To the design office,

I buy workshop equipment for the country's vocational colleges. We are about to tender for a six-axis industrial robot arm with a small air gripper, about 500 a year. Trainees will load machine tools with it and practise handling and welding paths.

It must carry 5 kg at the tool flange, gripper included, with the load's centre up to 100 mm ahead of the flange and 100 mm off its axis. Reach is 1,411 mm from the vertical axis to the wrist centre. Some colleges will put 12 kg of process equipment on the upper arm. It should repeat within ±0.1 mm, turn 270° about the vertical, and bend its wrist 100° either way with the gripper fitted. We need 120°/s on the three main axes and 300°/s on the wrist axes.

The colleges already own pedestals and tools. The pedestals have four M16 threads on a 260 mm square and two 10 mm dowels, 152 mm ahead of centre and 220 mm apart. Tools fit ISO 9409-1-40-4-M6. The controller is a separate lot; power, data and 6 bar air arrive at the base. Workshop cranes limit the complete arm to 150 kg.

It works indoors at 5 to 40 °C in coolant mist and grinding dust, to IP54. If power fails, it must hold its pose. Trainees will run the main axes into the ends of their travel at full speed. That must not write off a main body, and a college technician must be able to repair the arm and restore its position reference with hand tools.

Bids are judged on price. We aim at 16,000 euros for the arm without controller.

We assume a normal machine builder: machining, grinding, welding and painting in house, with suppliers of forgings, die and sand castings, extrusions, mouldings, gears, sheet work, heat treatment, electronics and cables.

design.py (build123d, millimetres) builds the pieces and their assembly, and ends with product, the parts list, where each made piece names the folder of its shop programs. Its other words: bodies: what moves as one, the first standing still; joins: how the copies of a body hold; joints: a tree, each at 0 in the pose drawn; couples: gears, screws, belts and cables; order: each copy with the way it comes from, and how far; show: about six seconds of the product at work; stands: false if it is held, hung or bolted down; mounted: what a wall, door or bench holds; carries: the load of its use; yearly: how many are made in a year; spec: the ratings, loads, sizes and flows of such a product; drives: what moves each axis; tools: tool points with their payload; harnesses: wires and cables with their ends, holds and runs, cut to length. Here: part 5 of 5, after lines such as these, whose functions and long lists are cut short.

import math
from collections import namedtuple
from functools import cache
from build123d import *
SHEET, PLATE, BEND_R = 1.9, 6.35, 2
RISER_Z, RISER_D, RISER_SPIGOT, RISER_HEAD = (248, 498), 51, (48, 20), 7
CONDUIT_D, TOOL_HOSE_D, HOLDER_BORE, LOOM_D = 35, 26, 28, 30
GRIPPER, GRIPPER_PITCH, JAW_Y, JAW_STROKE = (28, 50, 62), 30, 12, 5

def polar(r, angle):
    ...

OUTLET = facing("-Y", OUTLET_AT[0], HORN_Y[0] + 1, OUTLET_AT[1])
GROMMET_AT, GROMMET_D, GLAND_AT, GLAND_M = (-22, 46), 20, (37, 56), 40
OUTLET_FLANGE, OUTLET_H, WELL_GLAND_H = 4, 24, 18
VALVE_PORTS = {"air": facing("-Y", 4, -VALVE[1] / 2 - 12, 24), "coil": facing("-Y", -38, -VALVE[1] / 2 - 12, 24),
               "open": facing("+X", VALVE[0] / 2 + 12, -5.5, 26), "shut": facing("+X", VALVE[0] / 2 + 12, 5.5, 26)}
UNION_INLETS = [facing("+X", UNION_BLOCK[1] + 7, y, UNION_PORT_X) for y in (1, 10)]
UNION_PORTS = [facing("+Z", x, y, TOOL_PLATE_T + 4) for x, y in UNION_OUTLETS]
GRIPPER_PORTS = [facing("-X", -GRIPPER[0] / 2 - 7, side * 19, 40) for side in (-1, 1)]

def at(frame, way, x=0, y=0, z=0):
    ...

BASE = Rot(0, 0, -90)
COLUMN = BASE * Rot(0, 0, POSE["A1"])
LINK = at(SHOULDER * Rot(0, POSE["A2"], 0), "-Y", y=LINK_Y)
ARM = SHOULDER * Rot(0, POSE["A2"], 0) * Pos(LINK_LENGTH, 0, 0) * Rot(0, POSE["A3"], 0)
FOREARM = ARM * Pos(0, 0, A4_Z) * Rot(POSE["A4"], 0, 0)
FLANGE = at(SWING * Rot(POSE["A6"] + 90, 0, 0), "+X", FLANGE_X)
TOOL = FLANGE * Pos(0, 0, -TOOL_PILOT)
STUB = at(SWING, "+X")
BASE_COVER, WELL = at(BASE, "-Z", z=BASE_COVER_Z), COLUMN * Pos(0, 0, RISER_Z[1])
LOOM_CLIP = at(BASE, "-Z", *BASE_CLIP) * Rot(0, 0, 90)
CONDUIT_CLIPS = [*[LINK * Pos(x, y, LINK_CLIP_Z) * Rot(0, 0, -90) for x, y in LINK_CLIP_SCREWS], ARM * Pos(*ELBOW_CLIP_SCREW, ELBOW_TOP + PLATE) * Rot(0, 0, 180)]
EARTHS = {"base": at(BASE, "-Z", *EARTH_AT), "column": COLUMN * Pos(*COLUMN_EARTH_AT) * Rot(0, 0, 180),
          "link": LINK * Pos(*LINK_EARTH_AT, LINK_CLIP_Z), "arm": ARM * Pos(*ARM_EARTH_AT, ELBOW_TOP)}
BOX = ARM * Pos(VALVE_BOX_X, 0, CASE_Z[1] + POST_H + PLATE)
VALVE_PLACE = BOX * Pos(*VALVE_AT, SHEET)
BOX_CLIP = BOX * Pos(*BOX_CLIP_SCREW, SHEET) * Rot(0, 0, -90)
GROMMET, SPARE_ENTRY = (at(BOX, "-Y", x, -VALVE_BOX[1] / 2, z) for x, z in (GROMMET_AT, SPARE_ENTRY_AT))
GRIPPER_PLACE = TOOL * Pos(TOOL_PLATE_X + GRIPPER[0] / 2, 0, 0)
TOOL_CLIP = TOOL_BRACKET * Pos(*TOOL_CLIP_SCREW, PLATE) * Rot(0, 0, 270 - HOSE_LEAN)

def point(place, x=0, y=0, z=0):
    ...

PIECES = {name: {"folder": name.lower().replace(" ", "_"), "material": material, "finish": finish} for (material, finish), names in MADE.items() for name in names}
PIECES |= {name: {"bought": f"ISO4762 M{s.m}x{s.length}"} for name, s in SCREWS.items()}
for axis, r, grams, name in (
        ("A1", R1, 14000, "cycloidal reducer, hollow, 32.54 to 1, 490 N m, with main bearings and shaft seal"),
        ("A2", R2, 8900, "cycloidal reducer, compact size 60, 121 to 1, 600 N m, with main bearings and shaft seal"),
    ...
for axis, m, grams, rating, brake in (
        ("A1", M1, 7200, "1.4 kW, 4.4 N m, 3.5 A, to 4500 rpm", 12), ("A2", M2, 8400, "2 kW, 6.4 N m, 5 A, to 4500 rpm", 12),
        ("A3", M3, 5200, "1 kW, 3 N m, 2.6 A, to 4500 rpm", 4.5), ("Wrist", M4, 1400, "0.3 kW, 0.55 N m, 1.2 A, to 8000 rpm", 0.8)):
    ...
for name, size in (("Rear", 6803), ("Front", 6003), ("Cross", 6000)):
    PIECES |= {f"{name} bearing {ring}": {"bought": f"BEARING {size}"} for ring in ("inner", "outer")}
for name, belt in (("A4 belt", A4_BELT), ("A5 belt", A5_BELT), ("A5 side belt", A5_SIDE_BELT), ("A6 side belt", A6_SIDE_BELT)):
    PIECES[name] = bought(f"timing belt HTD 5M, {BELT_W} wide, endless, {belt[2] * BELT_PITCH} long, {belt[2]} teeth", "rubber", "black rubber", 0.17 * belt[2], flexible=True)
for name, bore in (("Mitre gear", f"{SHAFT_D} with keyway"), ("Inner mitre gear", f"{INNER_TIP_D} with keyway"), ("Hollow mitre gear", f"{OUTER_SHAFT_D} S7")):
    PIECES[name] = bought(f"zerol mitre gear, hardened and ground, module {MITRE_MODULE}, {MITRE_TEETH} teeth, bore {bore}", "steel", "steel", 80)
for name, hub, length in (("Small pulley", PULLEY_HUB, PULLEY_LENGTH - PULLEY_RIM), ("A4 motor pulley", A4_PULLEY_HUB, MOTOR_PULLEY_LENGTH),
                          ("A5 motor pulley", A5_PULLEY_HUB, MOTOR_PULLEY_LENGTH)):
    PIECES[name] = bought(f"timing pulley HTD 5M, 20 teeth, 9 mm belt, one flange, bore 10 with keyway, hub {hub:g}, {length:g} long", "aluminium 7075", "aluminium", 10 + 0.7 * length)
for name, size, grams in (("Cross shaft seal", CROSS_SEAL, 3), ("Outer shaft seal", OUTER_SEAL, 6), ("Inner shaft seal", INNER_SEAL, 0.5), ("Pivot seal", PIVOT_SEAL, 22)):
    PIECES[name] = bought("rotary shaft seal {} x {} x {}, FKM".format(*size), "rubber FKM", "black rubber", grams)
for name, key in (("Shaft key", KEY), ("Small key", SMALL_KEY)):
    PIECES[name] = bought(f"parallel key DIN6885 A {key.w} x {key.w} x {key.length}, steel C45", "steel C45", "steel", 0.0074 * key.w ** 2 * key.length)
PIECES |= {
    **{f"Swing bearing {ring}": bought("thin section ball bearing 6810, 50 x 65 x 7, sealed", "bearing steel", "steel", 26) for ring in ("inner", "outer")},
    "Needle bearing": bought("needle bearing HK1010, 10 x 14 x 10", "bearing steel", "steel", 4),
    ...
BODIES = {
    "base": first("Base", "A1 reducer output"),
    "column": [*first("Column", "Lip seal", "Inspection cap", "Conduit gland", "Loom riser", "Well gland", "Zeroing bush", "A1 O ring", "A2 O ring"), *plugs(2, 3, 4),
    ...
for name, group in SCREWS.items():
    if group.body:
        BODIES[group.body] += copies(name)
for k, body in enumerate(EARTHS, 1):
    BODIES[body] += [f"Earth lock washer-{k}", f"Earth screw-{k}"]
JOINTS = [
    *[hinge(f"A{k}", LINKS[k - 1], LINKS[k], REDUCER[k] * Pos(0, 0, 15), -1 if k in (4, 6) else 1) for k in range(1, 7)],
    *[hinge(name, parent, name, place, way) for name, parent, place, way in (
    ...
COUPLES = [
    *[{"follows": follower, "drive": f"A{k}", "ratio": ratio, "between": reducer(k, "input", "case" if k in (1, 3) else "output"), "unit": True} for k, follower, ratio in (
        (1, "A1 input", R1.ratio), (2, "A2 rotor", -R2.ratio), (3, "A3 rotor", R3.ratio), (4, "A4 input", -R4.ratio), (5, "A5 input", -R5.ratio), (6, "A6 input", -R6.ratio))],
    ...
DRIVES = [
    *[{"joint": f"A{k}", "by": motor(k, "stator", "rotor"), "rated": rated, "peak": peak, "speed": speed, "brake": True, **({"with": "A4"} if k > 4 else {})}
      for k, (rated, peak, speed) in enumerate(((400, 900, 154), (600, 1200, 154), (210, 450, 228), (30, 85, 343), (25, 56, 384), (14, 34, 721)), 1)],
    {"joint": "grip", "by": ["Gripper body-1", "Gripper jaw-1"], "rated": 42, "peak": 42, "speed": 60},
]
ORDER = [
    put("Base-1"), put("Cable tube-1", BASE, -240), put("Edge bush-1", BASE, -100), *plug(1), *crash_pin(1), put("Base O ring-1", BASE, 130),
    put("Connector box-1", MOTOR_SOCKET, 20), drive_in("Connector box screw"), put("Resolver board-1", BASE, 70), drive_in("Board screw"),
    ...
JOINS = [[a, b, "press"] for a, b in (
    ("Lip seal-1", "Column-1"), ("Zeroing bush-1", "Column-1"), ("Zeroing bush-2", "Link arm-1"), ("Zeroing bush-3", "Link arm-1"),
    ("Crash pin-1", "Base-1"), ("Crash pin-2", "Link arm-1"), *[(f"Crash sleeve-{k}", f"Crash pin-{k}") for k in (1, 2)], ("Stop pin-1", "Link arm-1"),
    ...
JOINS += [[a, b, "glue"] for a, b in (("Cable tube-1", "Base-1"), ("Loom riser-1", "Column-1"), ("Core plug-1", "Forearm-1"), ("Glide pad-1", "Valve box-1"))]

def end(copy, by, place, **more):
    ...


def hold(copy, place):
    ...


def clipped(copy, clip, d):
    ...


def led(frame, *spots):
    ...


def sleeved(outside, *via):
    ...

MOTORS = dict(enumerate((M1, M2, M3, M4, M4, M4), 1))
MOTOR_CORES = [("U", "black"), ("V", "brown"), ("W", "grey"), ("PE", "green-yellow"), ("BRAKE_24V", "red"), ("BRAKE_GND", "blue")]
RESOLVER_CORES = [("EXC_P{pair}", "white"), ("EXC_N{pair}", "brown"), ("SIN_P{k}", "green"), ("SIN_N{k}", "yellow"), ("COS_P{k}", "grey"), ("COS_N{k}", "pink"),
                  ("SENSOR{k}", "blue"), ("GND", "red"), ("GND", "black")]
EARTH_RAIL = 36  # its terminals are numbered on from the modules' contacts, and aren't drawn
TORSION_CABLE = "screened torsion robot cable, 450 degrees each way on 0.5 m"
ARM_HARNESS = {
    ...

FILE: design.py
    "holds": {
        "base": clipped("Loom clip-1", LOOM_CLIP, LOOM_D),
        "well": hold("Well gland-1", WELL * Pos(0, 0, WELL_GLAND_H - 4)),
        "arch": hold(None, at(COLUMN, "-Z", -104, -22, RISER_Z[1] + 15)),
        **{name: hold(None, at(COLUMN, "-Z", *polar(RISER_D / 2 + 13.5, 192), z)) | {"tie": "Loom riser-1"} for name, z in (("riser top", 385), ("riser foot", 335))},
        "outlet": hold("Conduit gland-1", COLUMN * OUTLET.offset(OUTLET_H - 7).location),
        **{name: clipped(f"Conduit clip-{k}", clip, CONDUIT_D) for k, (name, clip) in enumerate(zip(("lower", "upper", "elbow"), CONDUIT_CLIPS), 1)},
        "grommet": hold("Grommet-1", GROMMET * Pos(0, 0, -SHEET / 2)),  # a tie inside the wall takes the pull
    },
    "runs": [
        ["motors", 175, "base"], ["motors", 160, "base earth"], ["data", 48, "bus"], ["data", 190, "base"], ["air", 184, "base"],
        *[[f"j{k}", length, "base"] for k, length in enumerate((118, 104, 96, 96, 103, 116), 1)],
        # Over A1 the cables lie loose and greased, with no sleeve: one wide bend in the base, then 0.43 m up the axis through cable tube and
        # riser. That is 360 degrees a metre at the ends of A1's range, against the 900 that they are rated for
        ["base", 546, *led(BASE, (-48, 0, 34), (-17, 0, 58), (-1, 0, 100), (0, 0, 200), (0, 0, 400)), "well"],
        sleeved(LOOM_D + 1, "well", 185, *led(COLUMN, (-15, -3, 558), (-52, -11, 574), (-89, -19, 558)), "arch"),
        {"via": ["arch", 153, "riser top"], "cover": "ties"}, ["riser top", 50, "riser foot"],
        {"via": ["riser foot", 205, *led(COLUMN, (-40, -18, 278), (-14, -45, 256), (22, -64, 268)), "outlet"], "cover": "ties"},
        ["arch", 200, *led(COLUMN, (-102, -36, 420), (-90, -20, 368)), "m1"],
        ["arch", 155, *led(COLUMN, (-100, -28, 440)), "r1"],
        ["riser foot", 275, *led(COLUMN, (-34, 14, 285), (0, 30.5, 268), (55, 28, 280), (98, 66, 274)), "m2"],
        ["riser foot", 320, *led(COLUMN, (-30, 14, 300), (0, 30.5, 290), (60, 30, 296), (108, 60, 275), (104, 120, 262)), "r2"],
        ["riser foot", 290, *led(COLUMN, (-36, 14, 275), (0, 30.5, 260), (70, 26, 258), (130, 40, 245)), "column earth"],
        ["upper", 140, *led(LINK, (450, -24, 70), (455, -33, 46)), "link earth"],
        ["elbow", 70, "arm earth"],
        sleeved(CONDUIT_D, "outlet", 500, *led(COLUMN, (45, -180, 262), (95, -200, 218), (165, -185, 245), (198, -175, 330), (183, -172, 420)), "lower"),
        sleeved(CONDUIT_D, "lower", 392, "upper"),
        sleeved(CONDUIT_D, "upper", 320, *led(ARM, (-15, -192, -10), (-65, -172, 65)), "elbow"),
        ["elbow", 330, *led(ARM, (-98, 0, 92), (-118, 70, 20), (-120, 112, -45)), "m3"],
        ["elbow", 360, *led(ARM, (-104, 0, 96), (-122, 90, 25), (-122, 148, -42)), "r3"],
        ["elbow", 225, *led(ARM, (-125, -35, 105), (-150, -70, 140)), "m4"],
        ["elbow", 250, *led(ARM, (-130, -30, 100), (-170, -85, 135)), "r4"],
        ["elbow", 250, *led(ARM, (-115, 0, 110), (-135, 60, 145)), "m5"],
        ["elbow", 285, *led(ARM, (-112, -22, 96), (-172, 35, 114)), "r5"],
        ["elbow", 230, *led(ARM, (-125, -25, 96), (-175, 5, 125)), "m6"],
        ["elbow", 235, *led(ARM, (-135, -32, 92), (-195, -18, 120)), "r6"],
        {"via": ["elbow", 335, *led(ARM, (-82, -40, 135), (-62, -62, 188), (-22, -122, 204), (25, -138, 248)), "grommet"], "cover": "ties"},
        ["grommet", 140, "coil"], ["grommet", 165, "valve"],
    ],
    "wires": [  # the earth wires are fine-stranded single cores for torsion, rated as the cables are
        *[["PE", f"motors.{EARTH_RAIL + k}", f"{body} earth.1", f"{2.5 if body == 'base' else 1.5} mm2 flex green-yellow"] for k, body in enumerate(EARTHS, len(MOTORS) + 1)],
        *[[net, f"data.{pin}", f"bus.{pin}", f"AWG24 {colour}", amps] for pin, (net, colour, amps) in enumerate(
            (("+24V", "red", 0.15), ("GND", "blue", 0.15), ("BUS_A", "white", 0.05), ("BUS_B", "brown", 0.05)), 1)],
    ],
    "cables": [
        *[{"kind": f"6x{0.34 if k > 3 else 0.75} {TORSION_CABLE}, 1000 V, light grey", "from": "motors", "to": f"m{k}",
           "cores": [[*(("PE", str(EARTH_RAIL + k)) if net == "PE" else (f"A{k}_{net}", str(6 * k - 6 + pin))), str(pin), colour, amps]
                     for pin, ((net, colour), amps) in enumerate(zip(MOTOR_CORES, [phase] * 3 + [0] + [brake] * 2), 1)]}
          for k, (phase, brake) in enumerate([(3.5, 0.8), (5, 0.8), (2.6, 0.8)] + [(1.2, 0.4)] * 3, 1)],
        *[{"kind": f"9x0.14 {TORSION_CABLE}, four twisted pairs and drain wire, light grey", "from": f"j{k}", "to": f"r{k}",
           "cores": [[net.format(k=k, pair=(k + 1) // 2), str(pin), str(pin), colour, 0.025] for pin, (net, colour) in enumerate(RESOLVER_CORES, 1)]} for k in MOTORS],
        {"kind": "2x0.25 torsion robot cable light grey", "from": "data", "to": "coil", "cores": [["VALVE_24V", "5", "1", "brown", 0.04], ["VALVE_GND", "6", "3", "blue", 0.04]]},
        {"kind": "white PU hose 6x4, for torsion in robot looms, 360 degrees each way on 0.5 m", "d": 6, "from": "air", "to": "valve"},
    ],
}
PASSAGES = ("open", "shut")
TOOL_HARNESS = {
    "name": "Tool", "after": "Clamp half-1",
    "ends": {
        **{f"valve {way}": end("Solenoid valve-1", "fitting", VALVE_PLACE * VALVE_PORTS[way].location) for way in PASSAGES},
        **{f"union {way}": end("Union stator-1", "fitting", STUB * inlet.location) for way, inlet in zip(PASSAGES, UNION_INLETS)},
    },
    "holds": {"box": clipped("Tool clip-2", BOX_CLIP, TOOL_HOSE_D), "tool": clipped("Tool clip-1", TOOL_CLIP, TOOL_HOSE_D)},
    "runs": [
        ["valve open", 200, "box"], ["valve shut", 215, "box"],
        # The hose slides through gland and holders; a loop in the box pays out what a turn of A4 takes
        sleeved(TOOL_HOSE_D, "box", 1420, *led(BOX, (-10, -74, 22), (-115, -68, 25), (-122, 15, 75), (-60, 40, 98), (60, 15, 52), (150, *GLAND_AT)),
                *led(FOREARM, (290, 18, 116), (372, 0, 103), (420, 0, 103), (560, 0, 108), (680, 30, 115), (720, 105, 95), (660, 145, 5)), "tool"),
        *[["tool", 32, f"union {way}"] for way in PASSAGES],
    ],
    "cables": [{"kind": "black PU hose 4x2.5", "d": 4, "from": f"valve {way}", "to": f"union {way}"} for way in PASSAGES],
}
GRIPPER_HOSES = [{
    "name": f"Gripper {way}",
    "ends": {"union": end("Union rotor-1", "fitting", TOOL * outlet.location), "gripper": end("Gripper body-1", "fitting", GRIPPER_PLACE * inlet.location)},
    "runs": [["union", 34, "gripper"]],
    "cables": [{"kind": "black PU hose 4x2.5", "d": 4, "from": "union", "to": "gripper"}],
} for way, outlet, inlet in zip(PASSAGES, UNION_PORTS, GRIPPER_PORTS)]
HARNESSES = [ARM_HARNESS, TOOL_HARNESS, *GRIPPER_HOSES]

product = {
    "name": "Six-axis industrial robot arm, 5 kg, 1411 mm reach",
    "yearly": 500,
    "pieces": PIECES,
    "bodies": BODIES,
    "joins": JOINS,
    "joints": JOINTS,
    "couples": COUPLES,
    "drives": DRIVES,
    "tools": [{"on": "Tool flange-1", "at": point(FLANGE), "payload_kg": 5}],
    "carries": [{"on": ["Arm housing-1"], "newtons": 118}],
    "harnesses": HARNESSES,
    "order": ORDER,
    "show": [
        {"move": {"A1": -55, "A2": 42, "A3": 4, "A5": -46, "A6": -55}, "seconds": 1.2},
        {"move": {"A2": 54, "A3": -2, "A5": -52}, "seconds": 0.5},
        {"move": {"grip": JAW_STROKE}, "seconds": 0.3},
        {"move": {"A1": 15, "A2": 5, "A3": -30, "A4": 70, "A5": -30, "A6": 60}, "seconds": 1.3},
        {"move": {"A1": 105, "A2": 42, "A3": 4, "A4": 0, "A5": -46, "A6": 15}, "seconds": 1.3},
        {"move": {"A2": 54, "A3": -2, "A5": -52}, "seconds": 0.5},
        {"move": {"grip": 0}, "seconds": 0.3},
        {"move": {"A1": 0, "A2": 0, "A3": 0, "A5": 0, "A6": 0}, "seconds": 1.4},
    ],
    "stands": False,
    "mounted": ["Base-1"],  # on four M16 floor bolts; the cell's fence, which guards arm and gripper, is no part of the robot
    "spec": {"grams": 127000 + 6000, "mates": [["Tool flange-1", "PCD 40"]]},  # the arm, and an estimate for valve box, hose and gripper
}
